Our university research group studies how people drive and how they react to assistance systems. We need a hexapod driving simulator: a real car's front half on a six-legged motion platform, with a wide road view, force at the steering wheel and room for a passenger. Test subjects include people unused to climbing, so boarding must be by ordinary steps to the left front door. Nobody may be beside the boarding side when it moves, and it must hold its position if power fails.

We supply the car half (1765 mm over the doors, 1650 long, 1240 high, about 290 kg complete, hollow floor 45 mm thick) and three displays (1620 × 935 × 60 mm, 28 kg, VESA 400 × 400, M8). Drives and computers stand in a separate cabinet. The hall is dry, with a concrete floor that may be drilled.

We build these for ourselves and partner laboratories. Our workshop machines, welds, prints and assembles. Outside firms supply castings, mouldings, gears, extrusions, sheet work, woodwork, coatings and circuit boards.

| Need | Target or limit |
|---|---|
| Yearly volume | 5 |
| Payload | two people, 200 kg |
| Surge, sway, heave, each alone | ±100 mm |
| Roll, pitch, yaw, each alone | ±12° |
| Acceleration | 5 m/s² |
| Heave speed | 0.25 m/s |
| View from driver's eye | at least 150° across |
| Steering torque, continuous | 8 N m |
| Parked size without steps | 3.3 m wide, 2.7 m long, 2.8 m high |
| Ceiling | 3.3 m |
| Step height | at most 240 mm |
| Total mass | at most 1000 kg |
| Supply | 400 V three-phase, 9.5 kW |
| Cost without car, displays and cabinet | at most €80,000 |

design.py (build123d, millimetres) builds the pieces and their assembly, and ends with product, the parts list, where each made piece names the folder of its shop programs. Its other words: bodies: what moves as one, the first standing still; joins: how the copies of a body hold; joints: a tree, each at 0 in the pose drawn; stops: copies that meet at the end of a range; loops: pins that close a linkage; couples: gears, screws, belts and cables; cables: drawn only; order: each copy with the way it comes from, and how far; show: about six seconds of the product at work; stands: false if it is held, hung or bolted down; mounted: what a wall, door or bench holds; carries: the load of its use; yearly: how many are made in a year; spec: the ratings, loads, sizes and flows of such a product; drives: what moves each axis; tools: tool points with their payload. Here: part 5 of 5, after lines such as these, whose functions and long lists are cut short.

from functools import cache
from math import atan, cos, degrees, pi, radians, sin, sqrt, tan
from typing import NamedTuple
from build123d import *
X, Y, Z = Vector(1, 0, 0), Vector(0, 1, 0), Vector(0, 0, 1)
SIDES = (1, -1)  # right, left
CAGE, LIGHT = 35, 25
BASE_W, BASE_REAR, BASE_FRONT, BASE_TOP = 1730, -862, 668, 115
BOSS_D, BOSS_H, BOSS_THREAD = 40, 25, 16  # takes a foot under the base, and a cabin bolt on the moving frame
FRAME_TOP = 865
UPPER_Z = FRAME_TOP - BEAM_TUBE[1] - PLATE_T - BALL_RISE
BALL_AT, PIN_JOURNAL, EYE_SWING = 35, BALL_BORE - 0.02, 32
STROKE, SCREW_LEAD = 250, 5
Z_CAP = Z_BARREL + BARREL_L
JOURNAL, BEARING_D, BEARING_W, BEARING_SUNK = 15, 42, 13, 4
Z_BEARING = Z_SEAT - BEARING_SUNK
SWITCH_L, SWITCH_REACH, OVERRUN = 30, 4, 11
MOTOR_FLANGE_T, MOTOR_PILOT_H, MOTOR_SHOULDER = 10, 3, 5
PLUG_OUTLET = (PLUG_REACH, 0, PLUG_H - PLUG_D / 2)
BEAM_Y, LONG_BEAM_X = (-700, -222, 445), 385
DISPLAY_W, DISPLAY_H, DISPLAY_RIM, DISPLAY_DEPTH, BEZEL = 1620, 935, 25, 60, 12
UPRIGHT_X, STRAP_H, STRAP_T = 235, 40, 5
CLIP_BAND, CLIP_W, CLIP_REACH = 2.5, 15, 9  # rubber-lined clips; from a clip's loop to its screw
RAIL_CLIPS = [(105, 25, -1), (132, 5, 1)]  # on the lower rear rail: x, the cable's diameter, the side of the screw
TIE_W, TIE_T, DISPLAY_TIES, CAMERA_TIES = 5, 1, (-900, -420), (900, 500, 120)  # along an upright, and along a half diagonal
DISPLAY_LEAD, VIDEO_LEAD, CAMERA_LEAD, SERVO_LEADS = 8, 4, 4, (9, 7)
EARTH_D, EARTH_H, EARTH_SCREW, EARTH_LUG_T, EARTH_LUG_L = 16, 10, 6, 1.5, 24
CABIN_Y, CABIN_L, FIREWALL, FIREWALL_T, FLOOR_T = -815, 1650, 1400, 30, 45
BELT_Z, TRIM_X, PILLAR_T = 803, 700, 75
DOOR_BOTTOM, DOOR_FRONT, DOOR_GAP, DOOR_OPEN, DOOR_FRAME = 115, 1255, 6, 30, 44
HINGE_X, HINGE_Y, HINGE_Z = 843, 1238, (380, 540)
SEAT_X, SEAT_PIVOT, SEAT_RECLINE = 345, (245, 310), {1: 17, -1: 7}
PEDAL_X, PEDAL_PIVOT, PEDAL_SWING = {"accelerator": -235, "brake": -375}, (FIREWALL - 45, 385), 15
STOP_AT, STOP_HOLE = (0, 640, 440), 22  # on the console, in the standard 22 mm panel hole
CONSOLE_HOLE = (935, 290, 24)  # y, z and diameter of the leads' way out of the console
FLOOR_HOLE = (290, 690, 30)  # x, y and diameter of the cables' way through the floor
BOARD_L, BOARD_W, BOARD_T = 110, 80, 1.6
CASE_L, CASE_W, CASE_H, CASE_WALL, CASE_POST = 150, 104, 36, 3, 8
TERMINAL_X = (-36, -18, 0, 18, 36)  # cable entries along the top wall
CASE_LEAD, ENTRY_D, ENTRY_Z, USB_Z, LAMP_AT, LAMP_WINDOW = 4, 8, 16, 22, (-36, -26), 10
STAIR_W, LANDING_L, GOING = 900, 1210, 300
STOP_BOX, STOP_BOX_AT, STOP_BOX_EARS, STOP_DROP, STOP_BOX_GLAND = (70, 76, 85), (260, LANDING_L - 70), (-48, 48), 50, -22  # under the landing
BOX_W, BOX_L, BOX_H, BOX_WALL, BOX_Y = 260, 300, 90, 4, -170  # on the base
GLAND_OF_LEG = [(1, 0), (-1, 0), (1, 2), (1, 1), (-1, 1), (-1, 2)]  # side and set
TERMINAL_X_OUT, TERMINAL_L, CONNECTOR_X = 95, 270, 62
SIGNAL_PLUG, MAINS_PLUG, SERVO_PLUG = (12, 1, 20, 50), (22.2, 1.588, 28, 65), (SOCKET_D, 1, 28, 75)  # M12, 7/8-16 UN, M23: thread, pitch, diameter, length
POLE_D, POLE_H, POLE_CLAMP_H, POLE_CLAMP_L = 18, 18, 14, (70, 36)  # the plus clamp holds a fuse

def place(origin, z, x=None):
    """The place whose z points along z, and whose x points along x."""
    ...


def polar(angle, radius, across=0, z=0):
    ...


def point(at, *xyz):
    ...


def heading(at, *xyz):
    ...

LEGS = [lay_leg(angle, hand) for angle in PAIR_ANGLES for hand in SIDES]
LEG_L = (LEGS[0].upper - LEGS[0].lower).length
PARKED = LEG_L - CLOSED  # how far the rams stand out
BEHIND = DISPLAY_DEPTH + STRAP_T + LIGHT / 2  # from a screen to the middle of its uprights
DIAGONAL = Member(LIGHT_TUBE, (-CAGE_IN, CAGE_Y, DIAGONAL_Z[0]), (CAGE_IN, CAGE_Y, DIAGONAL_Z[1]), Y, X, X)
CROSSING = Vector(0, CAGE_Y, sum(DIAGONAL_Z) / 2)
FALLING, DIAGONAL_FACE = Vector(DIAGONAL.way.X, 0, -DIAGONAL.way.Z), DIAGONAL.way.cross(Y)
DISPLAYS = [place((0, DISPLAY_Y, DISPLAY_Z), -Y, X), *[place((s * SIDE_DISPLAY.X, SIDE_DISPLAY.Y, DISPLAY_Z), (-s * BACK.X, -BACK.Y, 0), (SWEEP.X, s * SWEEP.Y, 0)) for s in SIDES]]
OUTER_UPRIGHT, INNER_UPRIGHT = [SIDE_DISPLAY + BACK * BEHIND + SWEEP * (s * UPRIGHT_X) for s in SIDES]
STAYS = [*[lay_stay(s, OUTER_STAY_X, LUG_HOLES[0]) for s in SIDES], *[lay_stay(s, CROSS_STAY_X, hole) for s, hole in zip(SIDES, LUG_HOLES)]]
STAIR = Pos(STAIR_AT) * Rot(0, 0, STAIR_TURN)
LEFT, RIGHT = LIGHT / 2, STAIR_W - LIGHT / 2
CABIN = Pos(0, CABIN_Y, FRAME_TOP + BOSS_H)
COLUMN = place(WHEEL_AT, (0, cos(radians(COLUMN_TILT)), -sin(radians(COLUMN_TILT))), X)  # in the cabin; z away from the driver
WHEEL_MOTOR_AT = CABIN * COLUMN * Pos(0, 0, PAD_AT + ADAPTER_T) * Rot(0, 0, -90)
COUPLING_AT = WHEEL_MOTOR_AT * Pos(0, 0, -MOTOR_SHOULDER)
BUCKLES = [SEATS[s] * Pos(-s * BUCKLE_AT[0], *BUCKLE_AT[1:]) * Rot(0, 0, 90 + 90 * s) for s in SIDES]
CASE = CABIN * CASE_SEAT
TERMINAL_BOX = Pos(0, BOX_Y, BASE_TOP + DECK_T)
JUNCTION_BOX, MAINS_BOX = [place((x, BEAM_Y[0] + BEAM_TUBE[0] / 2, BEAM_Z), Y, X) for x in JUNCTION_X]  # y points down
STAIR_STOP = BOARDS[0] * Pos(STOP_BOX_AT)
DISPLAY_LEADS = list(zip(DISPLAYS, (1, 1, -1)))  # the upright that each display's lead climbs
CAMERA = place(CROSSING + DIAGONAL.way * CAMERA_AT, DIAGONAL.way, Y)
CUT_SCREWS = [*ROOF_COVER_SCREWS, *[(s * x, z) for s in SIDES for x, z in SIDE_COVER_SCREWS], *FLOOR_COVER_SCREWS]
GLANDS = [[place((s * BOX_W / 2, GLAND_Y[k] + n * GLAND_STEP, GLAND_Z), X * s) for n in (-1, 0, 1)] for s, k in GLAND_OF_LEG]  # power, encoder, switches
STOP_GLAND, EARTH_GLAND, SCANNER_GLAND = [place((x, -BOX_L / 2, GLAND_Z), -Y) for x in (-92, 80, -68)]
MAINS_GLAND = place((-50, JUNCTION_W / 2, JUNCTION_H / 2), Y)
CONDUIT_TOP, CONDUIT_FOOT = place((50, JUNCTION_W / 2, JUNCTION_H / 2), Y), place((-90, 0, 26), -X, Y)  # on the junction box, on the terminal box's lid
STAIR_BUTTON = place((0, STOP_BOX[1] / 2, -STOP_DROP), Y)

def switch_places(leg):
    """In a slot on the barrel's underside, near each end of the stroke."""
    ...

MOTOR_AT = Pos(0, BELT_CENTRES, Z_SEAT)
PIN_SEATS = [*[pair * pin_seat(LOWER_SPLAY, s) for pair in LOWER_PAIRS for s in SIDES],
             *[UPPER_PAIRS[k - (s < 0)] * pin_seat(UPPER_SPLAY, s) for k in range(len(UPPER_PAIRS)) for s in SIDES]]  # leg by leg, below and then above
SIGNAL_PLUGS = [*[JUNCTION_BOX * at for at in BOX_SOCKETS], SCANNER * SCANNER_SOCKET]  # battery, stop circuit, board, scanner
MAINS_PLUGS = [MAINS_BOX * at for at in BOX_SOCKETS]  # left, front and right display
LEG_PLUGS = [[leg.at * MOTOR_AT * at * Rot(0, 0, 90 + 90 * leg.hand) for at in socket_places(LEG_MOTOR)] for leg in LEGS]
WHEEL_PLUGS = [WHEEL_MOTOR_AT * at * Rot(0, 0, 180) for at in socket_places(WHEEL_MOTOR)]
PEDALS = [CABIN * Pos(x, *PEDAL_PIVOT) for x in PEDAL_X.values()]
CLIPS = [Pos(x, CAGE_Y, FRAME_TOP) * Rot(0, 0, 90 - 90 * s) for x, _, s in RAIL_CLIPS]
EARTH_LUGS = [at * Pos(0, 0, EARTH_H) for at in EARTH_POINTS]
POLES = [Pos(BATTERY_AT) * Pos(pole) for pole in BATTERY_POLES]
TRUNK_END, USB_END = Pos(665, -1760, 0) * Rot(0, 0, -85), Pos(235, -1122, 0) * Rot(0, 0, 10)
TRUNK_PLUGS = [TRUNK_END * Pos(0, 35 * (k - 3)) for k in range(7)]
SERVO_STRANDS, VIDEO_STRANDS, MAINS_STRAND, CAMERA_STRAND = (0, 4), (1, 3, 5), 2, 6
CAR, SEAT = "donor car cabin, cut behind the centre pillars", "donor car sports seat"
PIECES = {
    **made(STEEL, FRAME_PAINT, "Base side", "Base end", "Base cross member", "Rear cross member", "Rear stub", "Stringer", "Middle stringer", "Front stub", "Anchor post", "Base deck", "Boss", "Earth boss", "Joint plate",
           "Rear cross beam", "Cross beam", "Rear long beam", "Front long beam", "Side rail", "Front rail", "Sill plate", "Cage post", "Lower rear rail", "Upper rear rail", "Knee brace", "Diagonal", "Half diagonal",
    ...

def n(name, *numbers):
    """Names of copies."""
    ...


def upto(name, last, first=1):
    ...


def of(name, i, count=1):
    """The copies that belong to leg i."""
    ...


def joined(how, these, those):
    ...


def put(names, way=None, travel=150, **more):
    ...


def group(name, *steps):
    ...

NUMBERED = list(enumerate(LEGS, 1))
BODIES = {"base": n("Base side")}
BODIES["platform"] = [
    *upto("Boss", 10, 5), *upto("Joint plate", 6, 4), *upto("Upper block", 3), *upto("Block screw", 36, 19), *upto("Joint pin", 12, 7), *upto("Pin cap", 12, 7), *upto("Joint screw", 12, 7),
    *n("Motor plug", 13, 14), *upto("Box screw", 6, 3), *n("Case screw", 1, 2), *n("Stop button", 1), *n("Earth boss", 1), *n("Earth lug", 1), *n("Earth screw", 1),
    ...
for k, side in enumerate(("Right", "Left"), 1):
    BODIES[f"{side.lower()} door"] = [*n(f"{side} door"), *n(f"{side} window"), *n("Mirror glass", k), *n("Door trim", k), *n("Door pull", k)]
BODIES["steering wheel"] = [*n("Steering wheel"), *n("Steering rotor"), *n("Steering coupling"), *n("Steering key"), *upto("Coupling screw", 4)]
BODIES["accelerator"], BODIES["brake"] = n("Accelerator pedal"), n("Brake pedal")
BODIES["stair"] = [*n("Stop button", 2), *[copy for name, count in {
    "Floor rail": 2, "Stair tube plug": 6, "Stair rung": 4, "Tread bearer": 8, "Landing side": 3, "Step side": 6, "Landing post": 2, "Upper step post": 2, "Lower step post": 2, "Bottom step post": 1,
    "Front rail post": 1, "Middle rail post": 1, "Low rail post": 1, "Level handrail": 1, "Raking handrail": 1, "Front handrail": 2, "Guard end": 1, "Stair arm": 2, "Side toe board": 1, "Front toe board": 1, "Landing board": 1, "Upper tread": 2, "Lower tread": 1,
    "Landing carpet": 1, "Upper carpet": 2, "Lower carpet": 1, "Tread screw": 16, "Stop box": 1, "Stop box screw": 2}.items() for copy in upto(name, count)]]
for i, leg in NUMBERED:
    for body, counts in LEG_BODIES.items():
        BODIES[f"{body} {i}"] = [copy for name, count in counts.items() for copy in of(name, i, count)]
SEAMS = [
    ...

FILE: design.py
    (n("Front handrail", 1, 2), [*n("Front rail post"), *n("Guard end")]),
    (n("Side toe board"), [*n("Landing side", 1), *n("Front rail post"), *n("Middle rail post")]),
    (n("Front toe board"), [*n("Tread bearer", 1), *n("Front rail post"), *n("Landing post", 1)]),
]
JOINS = [
    *[weld for these, those in SEAMS for weld in joined("weld", these, those)],
    *[[a, b, "press"] for a, b in zip(upto("Large tube plug", 8), [*n("Cage post", 1, 2, 1, 2), *n("Rear outrigger", 1, 2), *n("Front outrigger", 1, 2)])],
    *[[a, b, "press"] for a, b in zip(upto("Small tube plug", 6), n("Top saddle", 1, 1, 2, 2, 3, 3))],
    *[[a, b, "press"] for a, b in zip(upto("Stair tube plug", 6), [*n("Floor rail", 1, 2, 1, 2), *n("Stair arm", 1, 2)])],
    *joined("press", upto("Case grommet", 5), n("Board case")), ["Floor grommet-1", "Cabin shell-1", "press"],
    *[[a, b, "tie"] for a, b in zip(upto("Long cable tie", 6), n("Upright", 1, 1, 3, 3, 6, 6))],
    *joined("tie", upto("Short cable tie", 3), n("Half diagonal", 1)),
    *joined("tie", n("Stay tie"), n("Cross stay", 1, 2)),
    *joined("crimp", n("Rivet nut", 1, 2), n("Lower rear rail")), *joined("crimp", upto("Firewall nut", 4), n("Cabin shell")),
    *joined("clamp", [*n("Plus clamp"), *n("Minus clamp")], n("Battery")),
    ["Landing carpet-1", "Landing board-1", "glue"], ["Upper carpet-1", "Upper tread-1", "glue"], ["Lower carpet-1", "Lower tread-1", "glue"], ["Upper carpet-2", "Upper tread-2", "glue"],
    ["Camera-1", "Diagonal-1", "clamp"],
    ["Steering key-1", "Steering rotor-1", "press"], *joined("clamp", n("Steering coupling"), [*n("Steering rotor"), *n("Steering wheel")]),
]
for i, leg in NUMBERED:
    for how, piece, count, holder in (("press", "Rod bush", 1, "Front cap"), ("press", "Wiper", 1, "Front cap"), ("glue", "Upper buffer", 1, "Front cap"), ("glue", "Lower buffer", 1, "Bearing housing"),
                                      ("clamp", "Limit switch", 2, "Barrel"), ("glue", "Magnet", 2, "Nut carrier"), ("press", "Slider", 1, "Nut carrier"), ("press", "Grease nipple", 1, "Nut carrier"),
                                      ("press", "Screw key", 1, "Ball screw"), ("snap", "E-clip", 1, "Ball screw"), ("press", "Motor key", 1, "Leg motor rotor")):
        JOINS += joined(how, of(piece, i, count), of(holder, i))
    JOINS += joined("glue", of("Anti-roll ring", i), n("Lower block", (i + 1) // 2))

# ------------------------------------------------------------------ joints and drives

# In the worst pose, with two people, a leg holds 4.2 kN; speeding up at 5 m/s2 it takes about 8 kN. Standing free, the base would lift
# from 4.3 m/s2, so it is screwed down: a stop on the brakes pulls one anchor with about 11 kN, and two legs at their peak force with 23 kN.
MOTOR_NM, MOTOR_PEAK_NM, MOTOR_RPM, EFFICIENCY = 4, 12, 3000, 0.87
NEWTONS_PER_NM = EFFICIENCY * 2 * pi / (SCREW_LEAD / 1000)
LEG_SPEED = round(MOTOR_RPM / 60 * SCREW_LEAD)
TRAVEL = [round(-PARKED, 2), round(STROKE - PARKED, 2)]
BALL_SWING = {"tilt": [-EYE_SWING, EYE_SWING], "lean": [-EYE_SWING, EYE_SWING], "turn": [-45, 45]}
# The stair stands free on the floor, and is drawn back for a ride by its posts below the landing
STAIR_BACK = 800
COLUMN_AXIS = heading(CABIN * COLUMN, 0, 0, 1)

JOINTS, LOOPS, COUPLES, STOPS, DRIVES = [], [], [], [], []

for i, leg in NUMBERED:
    JOINTS += [
        {"name": f"foot {i}", "type": "ball", "on": "base", "moves": f"cylinder {i}", "at": leg.lower, "axis": leg.out, "range": BALL_SWING},
        {"name": f"leg {i}", "type": "slide", "on": f"cylinder {i}", "moves": f"ram {i}", "at": point(leg.at, 0, 0, Z_CAP), "axis": leg.axis, "range": TRAVEL, "after": {"left door": DOOR_OPEN, "stair": STAIR_BACK}},
        {"name": f"screw {i}", "type": "hinge", "on": f"cylinder {i}", "moves": f"screw {i}", "at": point(leg.at, 0, 0, Z_BEARING + BEARING_W), "axis": leg.axis},
        {"name": f"rotor {i}", "type": "hinge", "on": f"cylinder {i}", "moves": f"rotor {i}", "at": point(leg.at * MOTOR_AT, 0, 0, MOTOR_FLANGE_T), "axis": leg.axis}]
    if i == 1:
        JOINTS.append({"name": "head 1", "type": "ball", "on": "ram 1", "moves": "platform", "at": leg.upper, "axis": leg.out, "range": BALL_SWING})
    else:
        LOOPS.append({"type": "ball", "between": [f"ram {i}", "platform"], "at": leg.upper, "axis": leg.out})
    COUPLES += [{"follows": f"screw {i}", "drive": f"leg {i}", "ratio": -360 / SCREW_LEAD, "between": [f"Ball screw-{i}", f"Ball nut-{i}"], "unit": True},
                {"follows": f"rotor {i}", "drive": f"screw {i}", "between": [f"Motor pulley-{i}", f"Screw pulley-{i}"], "belt": f"Belt-{i}"}]
    STOPS += [{"joint": f"leg {i}", "at": TRAVEL[0], "between": [f"Ball nut-{i}", f"Lower buffer-{i}"]}, {"joint": f"leg {i}", "at": TRAVEL[1], "between": [f"Nut carrier-{i}", f"Upper buffer-{i}"]}]
    DRIVES.append({"joint": f"leg {i}", "by": [f"Leg motor-{i}", f"Leg motor rotor-{i}"], "rated": round(MOTOR_NM * NEWTONS_PER_NM, -1), "peak": round(MOTOR_PEAK_NM * NEWTONS_PER_NM, -1), "speed": LEG_SPEED, "brake": True})
DOOR_LIMIT = DOOR_OPEN + 3  # the side displays allow no more
JOINTS += [
    {"name": "stair", "type": "slide", "on": "base", "moves": "stair", "at": point(STAIR, RIGHT, LANDING_L / 2, 0), "axis": -X, "range": [0, STAIR_BACK], "loose": True},
    # The car's own check straps, shortened to this range, and its latches hold the doors; they are left undrawn inside door and pillar
    {"name": "right door", "type": "hinge", "on": "platform", "moves": "right door", "at": point(CABIN, HINGE_X, HINGE_Y, HINGE_Z[0]), "axis": Z, "range": [0, DOOR_LIMIT], "holds_by": ["Right door-1", "Cabin shell-1"]},
    {"name": "left door", "type": "hinge", "on": "platform", "moves": "left door", "at": point(CABIN, -HINGE_X, HINGE_Y, HINGE_Z[0]), "axis": Z, "range": [DOOR_OPEN - DOOR_LIMIT, DOOR_OPEN], "holds_by": ["Left door-1", "Cabin shell-1"]},
    {"name": "steering", "type": "hinge", "on": "platform", "moves": "steering wheel", "at": WHEEL_MOTOR_AT.position, "axis": COLUMN_AXIS, "range": [-540, 540]},
    *[{"name": name, "type": "hinge", "on": "platform", "moves": name, "at": at.position, "axis": X, "range": [0, PEDAL_SWING], "holds_by": "hand"} for name, at in zip(PEDAL_X, PEDALS)]]
DRIVES.append({"joint": "steering", "by": ["Steering motor-1", "Steering rotor-1"], "rated": 10, "peak": 24, "speed": 1000, "brake": False})


def legs_at(heave, surge=0, sway=0, pitch=0, roll=0, yaw=0):
    """How far each ram runs out for a pose of the platform, about the middle of the upper balls."""
    pose = Pos(sway, surge, UPPER_Z + heave) * Rot(pitch, roll, yaw) * Pos(0, 0, -UPPER_Z)
    return {f"leg {i}": round((point(pose, *leg.upper) - leg.lower).length - LEG_L, 1) for i, leg in NUMBERED}


RIDE = 135  # riding height over the parked one: the middle of the travel between the limit switches
SHOW = [
    {"move": {"left door": DOOR_OPEN, "stair": STAIR_BACK}, "seconds": 0.8},
    {"move": legs_at(RIDE), "seconds": 1},
    {"move": {**legs_at(RIDE, surge=60, pitch=7), "accelerator": PEDAL_SWING}, "seconds": 1},  # pulling away
    {"move": {**legs_at(RIDE, sway=50, roll=9, yaw=6), "steering": -200, "accelerator": 5}, "seconds": 1.1},  # a left bend
    {"move": {**legs_at(RIDE + 20, sway=-30, roll=-5, yaw=-5), "steering": 360}, "seconds": 1.3},  # a right bend
    {"move": {**legs_at(RIDE, surge=-40, pitch=-8), "steering": 0, "accelerator": 0, "brake": PEDAL_SWING}, "seconds": 1},  # braking
    {"move": {**legs_at(RIDE), "brake": 0}, "seconds": 0.6},
    {"move": legs_at(0), "seconds": 1},
    {"move": {"left door": 0, "stair": 0}, "seconds": 0.7},
]

# ------------------------------------------------------------------ order of assembly

PIN_WAYS = [heading(at, 0, 0, 1) for at in PIN_SEATS[:len(LEGS)]]


def leg_steps(i, leg):
    """The motor is drawn outward until the belt has its tension, and only then screwed tight.

    Greasing and checking the belt take only the two plugs. With the platform on props, a leg comes off its pins for a new belt.
    """
    up, down, out, across, pin = leg.axis, -leg.axis, leg.out, heading(leg.at, 1, 0, 0), PIN_WAYS[i - 1]
    one = lambda *names: [f"{name}-{i}" for name in names]
    return [
        group(f"motor {i}", put(one("Leg motor", "Leg motor rotor")), put(one("Motor key"), across, 30)),
        group(f"cap {i}", put(one("Front cap")), put(one("Rod bush"), down, 50), put(one("Wiper"), up, 30), put(one("Upper buffer"), down, 30)),
        group(f"seat {i}", put(one("Bearing housing")), put(one("Lower buffer"), up, 60)),
        group(f"foot {i}", put(one("Belt cover")), put(one("Foot stud"), up, 70), put(one("Rod end", "Rod end ball"), down, 60)),
        group(f"head {i}", put(one("Upper rod end", "Upper rod end ball")), put(one("Jam nut"), down, 60)),
        group(f"leg {i}",
              put(one("Ball screw", "Ball nut")),
              put(one("Nut carrier"), up, 340), put(one("Carrier screw"), -out, 30), put(one("Grease nipple"), out, 30),
              put(of("Guide ring", i, 2), in_place="wound"),
              put(one("Slider"), -out, 30), put(n("Magnet", 2 * i - 1), across, 30), put(n("Magnet", 2 * i), -across, 30),
              put(one("Steady bush"), up, 40), put(one("E-clip"), -across, 30),
              put(one("Push rod"), up, 300),
              put([f"@seat {i}"], down, 130), put(one("Shim"), down, 80),
              put([*n("Bearing outer ring", 2 * i), *n("Bearing inner ring", 2 * i)], down, 80),
              put([*n("Bearing outer ring", 2 * i - 1), *n("Bearing inner ring", 2 * i - 1)], down, 70),
              put(one("Screw key"), across, 50),
              put(one("Barrel"), up, 390), put(of("Limit switch", i, 2), up, 340),
              put(one("Belt housing"), down, 70), put(of("Tie screw", i, 4), down, 150),
              put([f"@cap {i}"], up, 80), put(of("Front cap screw", i, 4), up, 80),
              put([f"@motor {i}"], up, 60),
              put(one("Screw pulley"), down, 70), put(one("Locknut"), down, 40),
              put(one("Motor pulley"), down, 70), put(one("Belt"), down, 50), put(one("Pulley flange"), down, 30), put(one("Pulley screw"), down, 50),
              put(of("Motor screw", i, 4), up, 250), put(n("Port plug", 2 * i - 1), out, 30), put(n("Port plug", 2 * i), across, 30),
              put([f"@foot {i}"], down, 40), put(of("Cover screw", i, 6), down, 60),
              put([f"@head {i}"], up, 60),
              put(of("Motor plug", i, 2), out, 50)),
        put([f"@leg {i}"], pin, 1200), *[put(n(name, i, i + len(LEGS)), pin, 50) for name in ("Pin cap", "Joint screw")]]


CAR_PARTS = [copy for body in BODIES.values() for copy in body if PIECES[copy.rpartition("-")[0]].get("bought") == CAR]
FACING = [heading(at, 0, 0, 1) for at in DISPLAYS]
FLOOR_PLUGS = [*n("Trunk plug"), *n("Servo plug", 1, 2), *upto("Video plug", 3), *n("USB plug", 1, 2)]
STAIR_X, STAIR_Y = heading(STAIR, 1, 0, 0), heading(STAIR, 0, 1, 0)
ORDER = [
    group("base",
          put(n("Base side", 1, 2)), put([*n("Base end", 1, 2), *n("Rear cross member"), *n("Base cross member")], Z),
          put([*upto("Rear stub", 3), *n("Stringer", 1, 2), *n("Middle stringer"), *n("Front stub", 1, 2)], Z),
          put([*upto("Boss", 4), *upto("Anchor post", 3)], -Z), put(upto("Joint plate", 3), Z), put(n("Base deck"), Z), put(n("Earth boss", 2), X, 40), put(n("Earth boss", 3), Z, 40),
          put(upto("Foot nut", 4), -Z), put(upto("Foot", 4), -Z)),
    put(["@base"]), put(upto("Floor anchor", 3), Z),
    put(n("Scanner"), Z), put(n("Scanner screw", 1, 2), Z), put(n("Signal plug", 4), X, 30),
    put(upto("Lower block", 3), Z), put(upto("Block screw", 18), Z),
    put([*n("Terminal box"), *n("Terminal box lid"), *n("Terminal strip", 1, 2), *n("Base connector"), *n("Signal connector")], Z), put(n("Box screw", 1, 2), Z),
    *[put([*[copy for i, _ in NUMBERED if GLAND_OF_LEG[i - 1][0] == s for copy in (*of("Large gland", i, 2), *of("Small gland", i))]], X * s, 40) for s in SIDES],
    put(n("Small gland", 7, 8, 9), -Y, 40),
    *[put(n(name, k), way, 40) for k, way in ((2, X), (3, Z)) for name in ("Earth lug", "Earth screw")],
    *[put(n(name, i), pin, 70) for i, pin in enumerate(PIN_WAYS, 1) for name in ("Joint pin", "Anti-roll ring")],

    group("moving frame",
          put([*n("Rear cross beam"), *n("Cross beam", 1, 2)]), put([*n("Rear long beam", 1, 2), *upto("Front long beam", 3), *n("Side rail", 1, 2)], Z), put(n("Front rail"), Z),
          put(upto("Joint plate", 6, 4), -Z), put([*upto("Boss", 10, 5), *n("Sill plate", 1, 2)], Z),
          put([*n("Rear outrigger", 1, 2), *n("Front outrigger", 1, 2)], Z), put([*n("Outrigger tie", 1, 2), *n("Outrigger brace", 1, 2)], Z),
          put(n("Cage post", 1, 2), -Y), put([*n("Lower rear rail"), *n("Upper rear rail")], -Y), put(n("Diagonal"), -Y), put(n("Half diagonal", 1, 2), -Y), put(n("Knee brace", 1, 2), Z),
          put(upto("Upright", 6), Z), *[put(of("Display strap", k, 2), way) for k, way in enumerate(FACING, 1)], put(n("Stay lug", 1, 3, 5, 7), Z),
          put(upto("Upright cap", 6), Z, 50), put(n("Earth boss", 1), -Z, 40),
          put(n("Large tube plug", 1, 2), Z, 50), put(n("Large tube plug", 3, 4), -Z, 50), put(n("Large tube plug", 5, 7), X, 50), put(n("Large tube plug", 6, 8), -X, 50),
          put(upto("Upper block", 3), -Z), put(upto("Block screw", 36, 19), -Z), put(n("Earth lug", 1), -Z, 40), put(n("Earth screw", 1), -Z, 40),
          *[put(n("Joint pin", i), pin, 60) for i, pin in enumerate(PIN_WAYS, 7)],
          put([*n("Junction box"), *n("Mains box")], Y), put(upto("Box screw", 6, 3), Y, 100), put([*upto("Signal plug", 3), *upto("Mains plug", 3)], Y, 30)),
    put(["@moving frame"], Z, 400),  # it hangs from a hoist at its parked height until the legs are on
    *[step for i, leg in NUMBERED for step in leg_steps(i, leg)],
    *[step for k, way in enumerate(FACING, 1) for step in (put([*n("Display", k), *n("Screen", k)], Z, 1100), put(of("Display screw", k, 4), -way, 60))],

    group("steering drive",
          put([*n("Steering motor"), *n("Steering rotor")]), put(n("Steering key", 1), heading(WHEEL_MOTOR_AT, 1, 0, 0), 30),
          put(n("Steering coupling"), -COLUMN_AXIS, 60), put(n("Motor plug", 13, 14), heading(WHEEL_MOTOR_AT, 0, 1, 0), 50)),
    group("steering bracket", put(n("Firewall plate")), put(n("Bracket tube"), Y), put(n("Motor adapter"), COLUMN_AXIS)),
    group("board",
          put(n("Board case")), put(upto("Case grommet", 5), Z, 20), put(n("Interface board"), -Y, 60), put(upto("Board screw", 4), -Y, 60), put(n("Case lid"), -Y, 40), put(upto("Lid screw", 4), -Y, 40)),
    group("cabin",
          put(CAR_PARTS), put(upto("Floor sleeve", 6), Z, 60),
          put(upto("Firewall nut", 4), Y, 40), put(["@steering bracket"], COLUMN_AXIS, 300), put(upto("Steering screw", 8, 5), Y, 100),
          put(["@steering drive"], COLUMN_AXIS, 300), put(upto("Steering screw", 4), COLUMN_AXIS, 200), put(upto("Coupling screw", 4), path=[heading(COUPLING_AT, 1, 0, 0) * 150, Y * 500]),
          *[put([*n("Pedal housing", k), *BODIES[name]], -Y, 500) for k, name in enumerate(PEDAL_X, 1)], put(upto("Pedal screw", 4), -Y, 80),
          put(["@board"], -Y, 500), put(n("Case screw", 1, 2), -Y, 60), put(n("Floor grommet"), Z, 80), put(n("Stop button", 1), path=[Z * 150, Y * -800]),
          *[put([*n("Seat base", k), *n("Backrest", k), *n("Belt buckle", k)], -Y, 1000) for k in (1, 2)],
          *[put(n("Seat screw", *numbers), path=[Z * 45, X * (32 * s), Y * -900]) for s, numbers in zip(SIDES, ((1, 2, 5, 6), (3, 4, 7, 8)))],
          put([*n("Roof cover"), *n("Side cover", 1, 2), *n("Floor cover")], -Y), put(upto("Cut cover screw", len(CUT_SCREWS)), -Y, 40)),
    put(["@cabin"], Z, 1700), put(upto("Cabin washer", 6), Z, 30), put(upto("Cabin screw", 6), Z, 80),

    group("top frame",
          put(upto("Top saddle", 3)), put(n("Long top bar"), Z), put(n("Top link", 1, 2), Z), put([*n("Short top bar"), *n("Top wing", 1, 2)], Z), put(n("Top diagonal", 1, 2), Z),
          put(n("Stay lug", 2, 4, 6, 8), Z),
          *[put(n("Small tube plug", 2 * k + (s < 0) + 1), heading(at, s, 0, 0), 40) for k, at in enumerate(DISPLAYS) for s in SIDES]),
    put(["@top frame"], Z), put(upto("Saddle screw", 6), Z, 80),
    *[step for k, (name, (at, span, _)) in enumerate(zip([*n("Outer stay", 1, 2), *n("Cross stay", 1, 2)], STAYS), 1) for step in (
        put([name], heading(at, 0, 0, -1), span + 100), put(n("Stay nut", 2 * k - 1), heading(at, 0, 0, -1), 40), put(n("Stay nut", 2 * k), heading(at, 0, 0, 1), 40))],
    put(n("Camera"), heading(CAMERA, 0, 1, 0), 80),
    put(n("Rivet nut", 1, 2), Z, 30), put([*n("Trunk clip"), *n("USB clip")], Z, 60), put(n("Clip screw", 1, 2), Z, 60), put([*upto("Long cable tie", 6), *upto("Short cable tie", 3), *n("Stay tie")], in_place="tied"),

    group("stair",
          put(n("Floor rail", 1, 2)), put(n("Stair rung", 1, 2, 4), Z),
          put([*n("Front rail post"), *n("Middle rail post"), *n("Low rail post"), *n("Landing post", 1, 2), *n("Upper step post", 1, 2), *n("Lower step post", 1, 2), *n("Bottom step post")], Z),
          put([*n("Landing side", 1, 3), *n("Step side", 1, 3, 5), *n("Level handrail"), *n("Stair arm", 1, 2)], -STAIR_X), put(n("Front handrail", 1, 2), STAIR_Y), put(n("Guard end"), STAIR_Y), put(n("Raking handrail"), -STAIR_X), put([*n("Landing side", 2), *n("Step side", 2, 4, 6)], STAIR_X),
          put([*upto("Tread bearer", 8), *n("Stair rung", 3)], Z, 100), put(n("Side toe board"), -STAIR_X), put(n("Front toe board"), STAIR_Y),
          put(n("Stair tube plug", 1, 2), -STAIR_Y, 40), put(n("Stair tube plug", 3, 4), STAIR_Y, 40), put(n("Stair tube plug", 5, 6), -STAIR_X, 40),
          put([*n("Landing board"), *n("Upper tread", 1, 2), *n("Lower tread")], Z, 100), put(upto("Tread screw", 16), -Z, 60),
          put([*n("Landing carpet"), *n("Upper carpet", 1, 2), *n("Lower carpet")], Z, 100),
          put(n("Stop box"), -Z), put(n("Stop box screw", 1, 2), -Z, 100), put(n("Stop button", 2), STAIR_Y, 80)),
    put(["@stair"], -X, 1200),
    put([*n("Battery"), *FLOOR_PLUGS], Z, 300), put([*n("Plus clamp"), *n("Minus clamp")], Z, 40),
]

# ------------------------------------------------------------------ cables

BLACK, WHITE, GREY, RED = "black rubber", "white plastic", "grey rubber", "#d8481e plastic"
OVER = FRAME_TOP + BOSS_H / 2  # between the beams and the cabin's floor


def cable(d, finish, *through):
    return {"d": d, "finish": finish, "through": [[body, Vector(at), Vector(way).normalized()] for body, at, way in through]}


def aboard(*stations):
    return [("platform", at, way) for at, way in stations]


def in_cabin(*stations):
    return [("platform", point(CABIN, *at), way) for at, way in stations]


def on_base(*stations):
    return [("base", at, way) for at, way in stations]


def on_landing(*stations):
    return [("stair", at, way) for at, way in stations]


def from_lug(k, way=1):
    """The mouth of an earth lug, leaving it or, with way -1, arriving."""
    return point(EARTH_LUGS[k], EARTH_LUG_L, 0, 4), heading(EARTH_LUGS[k], way, 0, 0)


def through_clip(k):
    return aboard((point(CLIPS[k], 0, 0, CLIP_BAND + RAIL_CLIPS[k][1] / 2), -Y))


def through_gland(at, depth):
    gland = TERMINAL_BOX * at
    inward = heading(gland, 0, 0, -1)
    return on_base((point(gland, 0, 0, 45), inward), (point(gland, 0, 0, -depth), inward))


def leg_cables(i, leg):
    body, ahead, under = f"cylinder {i}", Z.cross(leg.out) * leg.hand, heading(leg.at, -leg.hand, 0, 0)
    low = lambda along, out, z: Vector(leg.lower.X, leg.lower.Y, z) + ahead * along + leg.out * out
    inner, outer = switch_places(leg)
    starts = [(point(at, *PLUG_OUTLET), heading(at, 1, 0, 0)) for at in LEG_PLUGS[i - 1]] + [(inner.position, under)]
    found = [cable(3, BLACK, *[(body, point(at, -3.5, 0, s * SWITCH_L / 2), -leg.axis) for at, s in ((outer, -1), (inner, 1))])]
    for d, (start, way), gland, along, out in zip((*SERVO_LEADS, 3), starts, GLANDS[i - 1], (250, 300, 350), (270, 310, 120)):
        found.append(cable(d, BLACK, (body, start, way), *on_base((low(along, out - 130, BASE_TOP + 12), -leg.out), (low(along, -30, BASE_TOP + 12), -leg.out)), *through_gland(gland, BOX_W / 2 - TERMINAL_X_OUT)))
    return found


def from_plug(at, size):
    """From a plug on the junction box or the mains box."""
    return aboard((point(at, 0, 0, size[3]), Y))


def under_floor(x):
    """Forward into the gap under the cabin's floor."""
    return aboard(((x, BEAM_Y[1] - 90, OVER), Y))


def backward(stations):
    return [(body, at, -Vector(way)) for body, at, way in reversed(stations)]


def in_trunk(k, height):
    """From plug k on the floor up through the rail's clip to the rear cross beam, in its place in the bundle."""
    middle = [*on_base(((590, -1420, 13), (-1, 2, 0)), ((345, -1180, 13), (-1, 0.2, 0)), ((60, -1150, 13), (-1, 0.4, 0)), ((-70, -1110, 170), Z)),
              *aboard(((95, -1235, 780), Z)), *backward(through_clip(0)), *aboard(((108, -1010, 810), (0, 1, -1.2)), ((100, -790, 700), Y))]
    found, across = on_base((point(TRUNK_PLUGS[k], 0, 0, height), heading(TRUNK_END, -1, 0, 0))), X
    lay = polar(360 * k / len(TRUNK_PLUGS), (RAIL_CLIPS[0][1] - SERVO_LEADS[0]) / 2)
    for body, at, way in middle:
        way = Vector(way).normalized()
        across = (across - way * across.dot(way)).normalized()
        found.append((body, point(place(at, way, across), lay.X, lay.Y), way))
    return found


def past_boxes(k):
    """Out of the trunk, and up between junction box and mains box."""
    return aboard(((35 + 10 * k, -620, 790), (0, 1, 1)))


def to_display(k, beside=0):
    """Across the frame, up an upright through its ties, and into the display's back; the video lead runs beside the mains lead."""
    at, s = DISPLAY_LEADS[k]
    x, z = s * (UPRIGHT_X - LIGHT / 2 - (VIDEO_LEAD if beside else DISPLAY_LEAD) / 2), -BEHIND - beside
    run = [((s * 420, 130 + 2 * beside, OVER), X * s), ((s * 1050, OUTER_UPRIGHT.Y + 2 * beside, OVER - 4), X * s)] if k else [((100 - 2 * beside, 800, OVER), Y)]
    return [*under_floor((110, 190, -110)[k] - 2 * s * beside), *aboard(*run, *[(point(at, x, y, z), Z) for y in DISPLAY_TIES], (point(at, x - s * 25, -340, z - 22), Z),
                                                                        (point(at, x - s * 45, -280 + 5 * beside, -DISPLAY_DEPTH), heading(at, 0, 0, 1)))]


def to_board(k):
    return [("platform", point(CASE, TERMINAL_X[k], y, ENTRY_Z), -Z) for y in (CASE_W / 2 + 15, BOARD_W / 2 - 1)]


def up_through_floor(x):
    return in_cabin(((FLOOR_HOLE[0] + x, FLOOR_HOLE[1], 5), Z), ((FLOOR_HOLE[0] + x, FLOOR_HOLE[1], FLOOR_T), Z))


# Supply rails. Drives, safety relay and computers stand in a cabinet, which is left out; each rail has its breaker there.
#   560 V link (800 V in braking), six servo drives, 4.5 A each, 14 A peak: the 18 contacts of the base connector's three 830 V 16 A modules,
#     terminal strip, power cable 0.6/1 kV, 4 x 1.5 + 2 x 0.5 with earth, leg motor.
#   24 V, 6 A, switched by the safety relay: each motor's brake, 0.75 A, on the 12 contacts of the fourth module and the two thin cores of its power cable.
#   5 V from each drive: 36 contacts of the signal connector, terminal strip, encoder cable, the motor's absolute encoder.
#   24 V, 0.1 A: each leg's two limit switches, on one lead, to the limit inputs of its drive; 14 contacts of the signal connector.
#   24 V, two channels, 4 contacts: the stop buttons on stair and console and the switches of both doors and both belt buckles, in series through
#     the grey conduit; the safety relay stops all seven drives, drops the brakes and takes torque off. An empty seat's belt stays buckled.
#   24 V, 0.2 A, 4 contacts: the scanner, whose two outputs go to the safety relay too. Its field reaches 750 out from the base's left side,
#     so the drives stay off, and the brakes on, until the stair is drawn back and nobody stands in its place.
#   Earth: the earth contacts of both connectors, terminal strip, 10 mm2 to a boss on the base, and a slack lead from a second one to a boss on the moving frame.
#   Steering drive, 5 A, 15 A peak: a screened power cable and a screened encoder cable, unbroken from their servo plugs through the trunk to the motor.
# 230 V, 3 A with earth: trunk plug, mains box, a lead to each display.
#   12 V battery, fused 10 A at its plus pole: junction box, interface board, whose 5 V feeds the sensors of pedals, gear lever and door; its USB lead goes to the computer.
#   5 V USB: the camera, by its own lead in the trunk.
CABLES = [
    *[found for i, leg in NUMBERED for found in leg_cables(i, leg)],
    # stop conduit, scanner, earth leads and USB lead
    cable(25, GREY, *aboard((point(JUNCTION_BOX * CONDUIT_TOP, 0, 0, 15), -Z), ((-110, -480, 650), (-0.6, 1, 0)), ((-215, -290, 560), (-0.5, 0.7, -1))),
          *on_base(((-400, -100, 295), -Z), ((-305, -140, 200), (1, -0.3, 0)), (point(TERMINAL_BOX * Pos(0, 0, BOX_H) * CONDUIT_FOOT, 0, 0, 15), X))),
    cable(6, BLACK, *on_base((point(SIGNAL_PLUGS[3], 0, 0, SIGNAL_PLUG[3]), X), ((-600, -580, BASE_TOP + 5), (1, 0.4, 0)), ((-220, -440, BASE_TOP + 8), (1, 0.2, 0))),
          *through_gland(SCANNER_GLAND, (BOX_L - TERMINAL_L) / 2)),
    cable(6, BLACK, *aboard(from_lug(0)), *on_base(((925, -800, 400), -Z), ((915, -790, 130), -Z), ((995, -770, 10), X), ((1060, -830, 10), -Y), ((950, -870, 50), (-1, 0, 0.4)), from_lug(1, -1))),
    cable(6, BLACK, *on_base(from_lug(2)), *through_gland(EARTH_GLAND, (BOX_L - TERMINAL_L) / 2)),
    cable(RAIL_CLIPS[1][1], WHITE, *aboard((point(CASE, 0, -BOARD_W / 2, USB_Z), -Z)),
          *in_cabin(((SEAT_X, FIREWALL - USB_Z, 170), -Z), ((270, 1250, 52), -Y), ((255, 700, 52), -Y), ((262, 110, 56), (-0.1, -1, 0)), ((225, -5, 58), (-0.3, -1, 0))),
          *aboard(((150, -1010, 900), (-0.2, -1, -0.2))), *through_clip(1), *aboard(((125, -1205, 800), -Z)),
          *on_base(((40, -1230, 200), -Z), ((200, -1270, 4), (1, -0.6, 0)), ((150, -1380, 3), -X), ((80, -1290, 3), Y), ((130, -1165, 14), (1, 1, 0)), (point(USB_END, 0, 0, 4), heading(USB_END, 1, 0, 0)))),
    # displays, steering motor, battery and camera
    cable(DISPLAY_LEAD, BLACK, *in_trunk(MAINS_STRAND, 14), *aboard((point(MAINS_BOX * MAINS_GLAND, 0, 0, 15), Z))),
    *[cable(DISPLAY_LEAD, BLACK, *from_plug(MAINS_PLUGS[socket], MAINS_PLUG), *to_display(k)) for k, socket in enumerate((1, 2, 0))],
    *[cable(VIDEO_LEAD, BLACK, *in_trunk(strand, 5), *past_boxes(strand), *to_display(k, (DISPLAY_LEAD + VIDEO_LEAD) / 2)) for k, strand in zip((2, 0, 1), VIDEO_STRANDS)],
    *[cable(d, BLACK, *in_trunk(k, SERVO_PLUG[2] / 2), *past_boxes(k), *under_floor(x),
            *aboard(((x - 30, 430, OVER), Y), ((x - 100, 720, OVER), Y), (point(at, *PLUG_OUTLET), heading(at, -1, 0, 0))))
      for k, x, d, at in zip(SERVO_STRANDS, (35, 60), SERVO_LEADS, WHEEL_PLUGS)],
    *[cable(6, finish, *on_base((point(pole, 0, -length, -POLE_CLAMP_H / 2), -Y), (point(pole, 60, -205, -73), -Z), ((-315 + 15 * s, 800, 4), (1, -0.3, 0))),
            *aboard(((-60 + 12 * s, 640, OVER - 90), Z), ((-60 + 12 * s, 520, OVER), -Y)), *backward([*from_plug(SIGNAL_PLUGS[0] * Pos(3 * s, 0), SIGNAL_PLUG), *under_floor(-60 + 12 * s)]))
      for s, finish, pole, length in zip(SIDES, (RED, BLACK), POLES, POLE_CLAMP_L)],
    cable(CAMERA_LEAD, BLACK, *in_trunk(CAMERA_STRAND, 4), *aboard(((90, -610, 800), Z), ((105, -680, OVER), (0.4, -1, 0)), ((700, -1040, OVER + 6), (1, -0.6, 0))),
          *aboard(*[(CROSSING + FALLING * along + Y * (LIGHT + CAMERA_LEAD) / 2, -FALLING) for along in CAMERA_TIES], (point(CAMERA, 20, LIGHT / 2 + 21, -22), DIAGONAL.way))),
    # the board's supply, and its leads from gear lever, pedals and the driver's door
    cable(CASE_LEAD, GREY, *from_plug(SIGNAL_PLUGS[2], SIGNAL_PLUG), *aboard(*[((FLOOR_HOLE[0] + 6, y, OVER), Y) for y in (-300, -185)]), *up_through_floor(6),
          *in_cabin(((296, 790, 70), Y), ((240, 1150, 52), Y), ((225, 1370, 160), Z), ((232, 1380, 370), Z), ((272, 1384, 410), X)), *to_board(0)),
    cable(CASE_LEAD, GREY, *in_cabin(((0, 780, 400), -Z), *[((x, CONSOLE_HOLE[0] + 5, CONSOLE_HOLE[1]), X) for x in (45, 105)], ((150, 1020, 300), Y), ((200, 1320, 410), (0.4, 1, 0.2)), ((285, 1372, 425), X)), *to_board(1)),
    *[cable(CASE_LEAD, GREY, *aboard((point(at, 0, 20, 30), Z)), *in_cabin(*[((x, FIREWALL - 14 * k, 445), X) for x in (-170, SEAT_X + TERMINAL_X[k] - 50)]), *to_board(k)) for k, at in zip((2, 3), PEDALS)],
    cable(CASE_LEAD, GREY, *in_cabin(((-TRIM_X, 1330, 330), X), *[((x, 1348, 455), X) for x in (-520, SEAT_X + TERMINAL_X[4] - 50)]), *to_board(4)),
    # the stop circuit: console, right door, left door, belt buckles; stair
    cable(5, GREY, *from_plug(SIGNAL_PLUGS[1], SIGNAL_PLUG), *aboard(*[((FLOOR_HOLE[0] - 8, y, OVER), Y) for y in (-300, -185)]), *up_through_floor(-6),
          *in_cabin(((275, 800, 75), Y), ((170, CONSOLE_HOLE[0] - 5, 170), (-0.4, 0, 1)), *[((x, CONSOLE_HOLE[0] - 5, CONSOLE_HOLE[1]), -X) for x in (105, 50)], ((0, 720, 300), -Y), ((0, STOP_AT[1], STOP_AT[2] - 40), Z))),
    cable(4, GREY, *in_cabin(((7, STOP_AT[1], STOP_AT[2] - 40), -Z), ((10, 730, 283), Y), *[((x, CONSOLE_HOLE[0], CONSOLE_HOLE[1] - 7), X) for x in (45, 105)],
                             ((170, 1030, 320), Y), ((260, 1260, 455), X), ((560, 1290, 455), X), ((TRIM_X, 1330, 330), X))),
    cable(4, GREY, *in_cabin(((TRIM_X, 1320, 330), -X), *[((x, 1320, 455), -X) for x in (540, -520)], ((-TRIM_X, 1320, 330), -X))),
    *[cable(3, GREY, *aboard((point(at, 1.5, 0, 0), -Z)),
            *in_cabin(((s * 96, 480, 250), Y), ((s * 135, 880, 285), Y), *[((s * x, CONSOLE_HOLE[0], CONSOLE_HOLE[1] + 7), X * -s) for x in (105, 50)],
                      ((s * 12, 740, 315), -Y), ((s * 4, STOP_AT[1] + 7, STOP_AT[2] - 40), Z))) for s, at in zip(SIDES, BUCKLES)],
    cable(5, GREY, *on_landing((point(STAIR_STOP * STAIR_BUTTON, 0, 0, -40), -STAIR_Y), *[(point(STAIR_STOP, 0, STOP_BOX_GLAND, z - STOP_BOX[2]), -Z) for z in (8, -20)],
                               (point(STAIR, 420, 1100, 4), STAIR_X), (point(STAIR, 800, 1100, 36), STAIR_X), (point(STAIR, 905, 1100, 36), STAIR_X)),
          *on_base(((-750, 280, 4), Y), ((-660, 470, 4), X), ((-590, 250, 4), -Y), ((-660, -330, 4), -Y), ((-580, -420, 70), (1, 0, 1)), ((-490, -420, 135), X), ((-180, -400, 135), X)),
          *through_gland(STOP_GLAND, (BOX_L - TERMINAL_L) / 2)),
]

product = {
    "name": "Hexapod driving simulator",
    "yearly": 5,
    "pieces": PIECES,
    "bodies": BODIES,
    "joins": JOINS,
    "joints": JOINTS,
    "loops": LOOPS,
    "couples": COUPLES,
    "stops": STOPS,
    "drives": DRIVES,
    "tools": [{"on": "Cabin shell-1", "at": point(CABIN, 0, 520, 480), "payload_kg": 200}],  # two people in the seats
    "carries": [{"on": n("Seat base", 1, 2), "newtons": 2000}, {"on": n("Landing carpet"), "newtons": 1500}],
    "stands": False,
    "mounted": [*upto("Anchor post", 3), *upto("Floor anchor", 3)],  # on the building's concrete floor
    "cables": CABLES,
    "order": ORDER,
    "show": SHOW,
    "spec": {
        "grams": 858000,
        "volts": 400, "watts": 9500,
        "work": [{"drive": "leg 1", "by": "motor", "out": "leg 1", "travel": STROKE, "newtons": 4200, "rated": DRIVES[0]["rated"]}],
    },
}
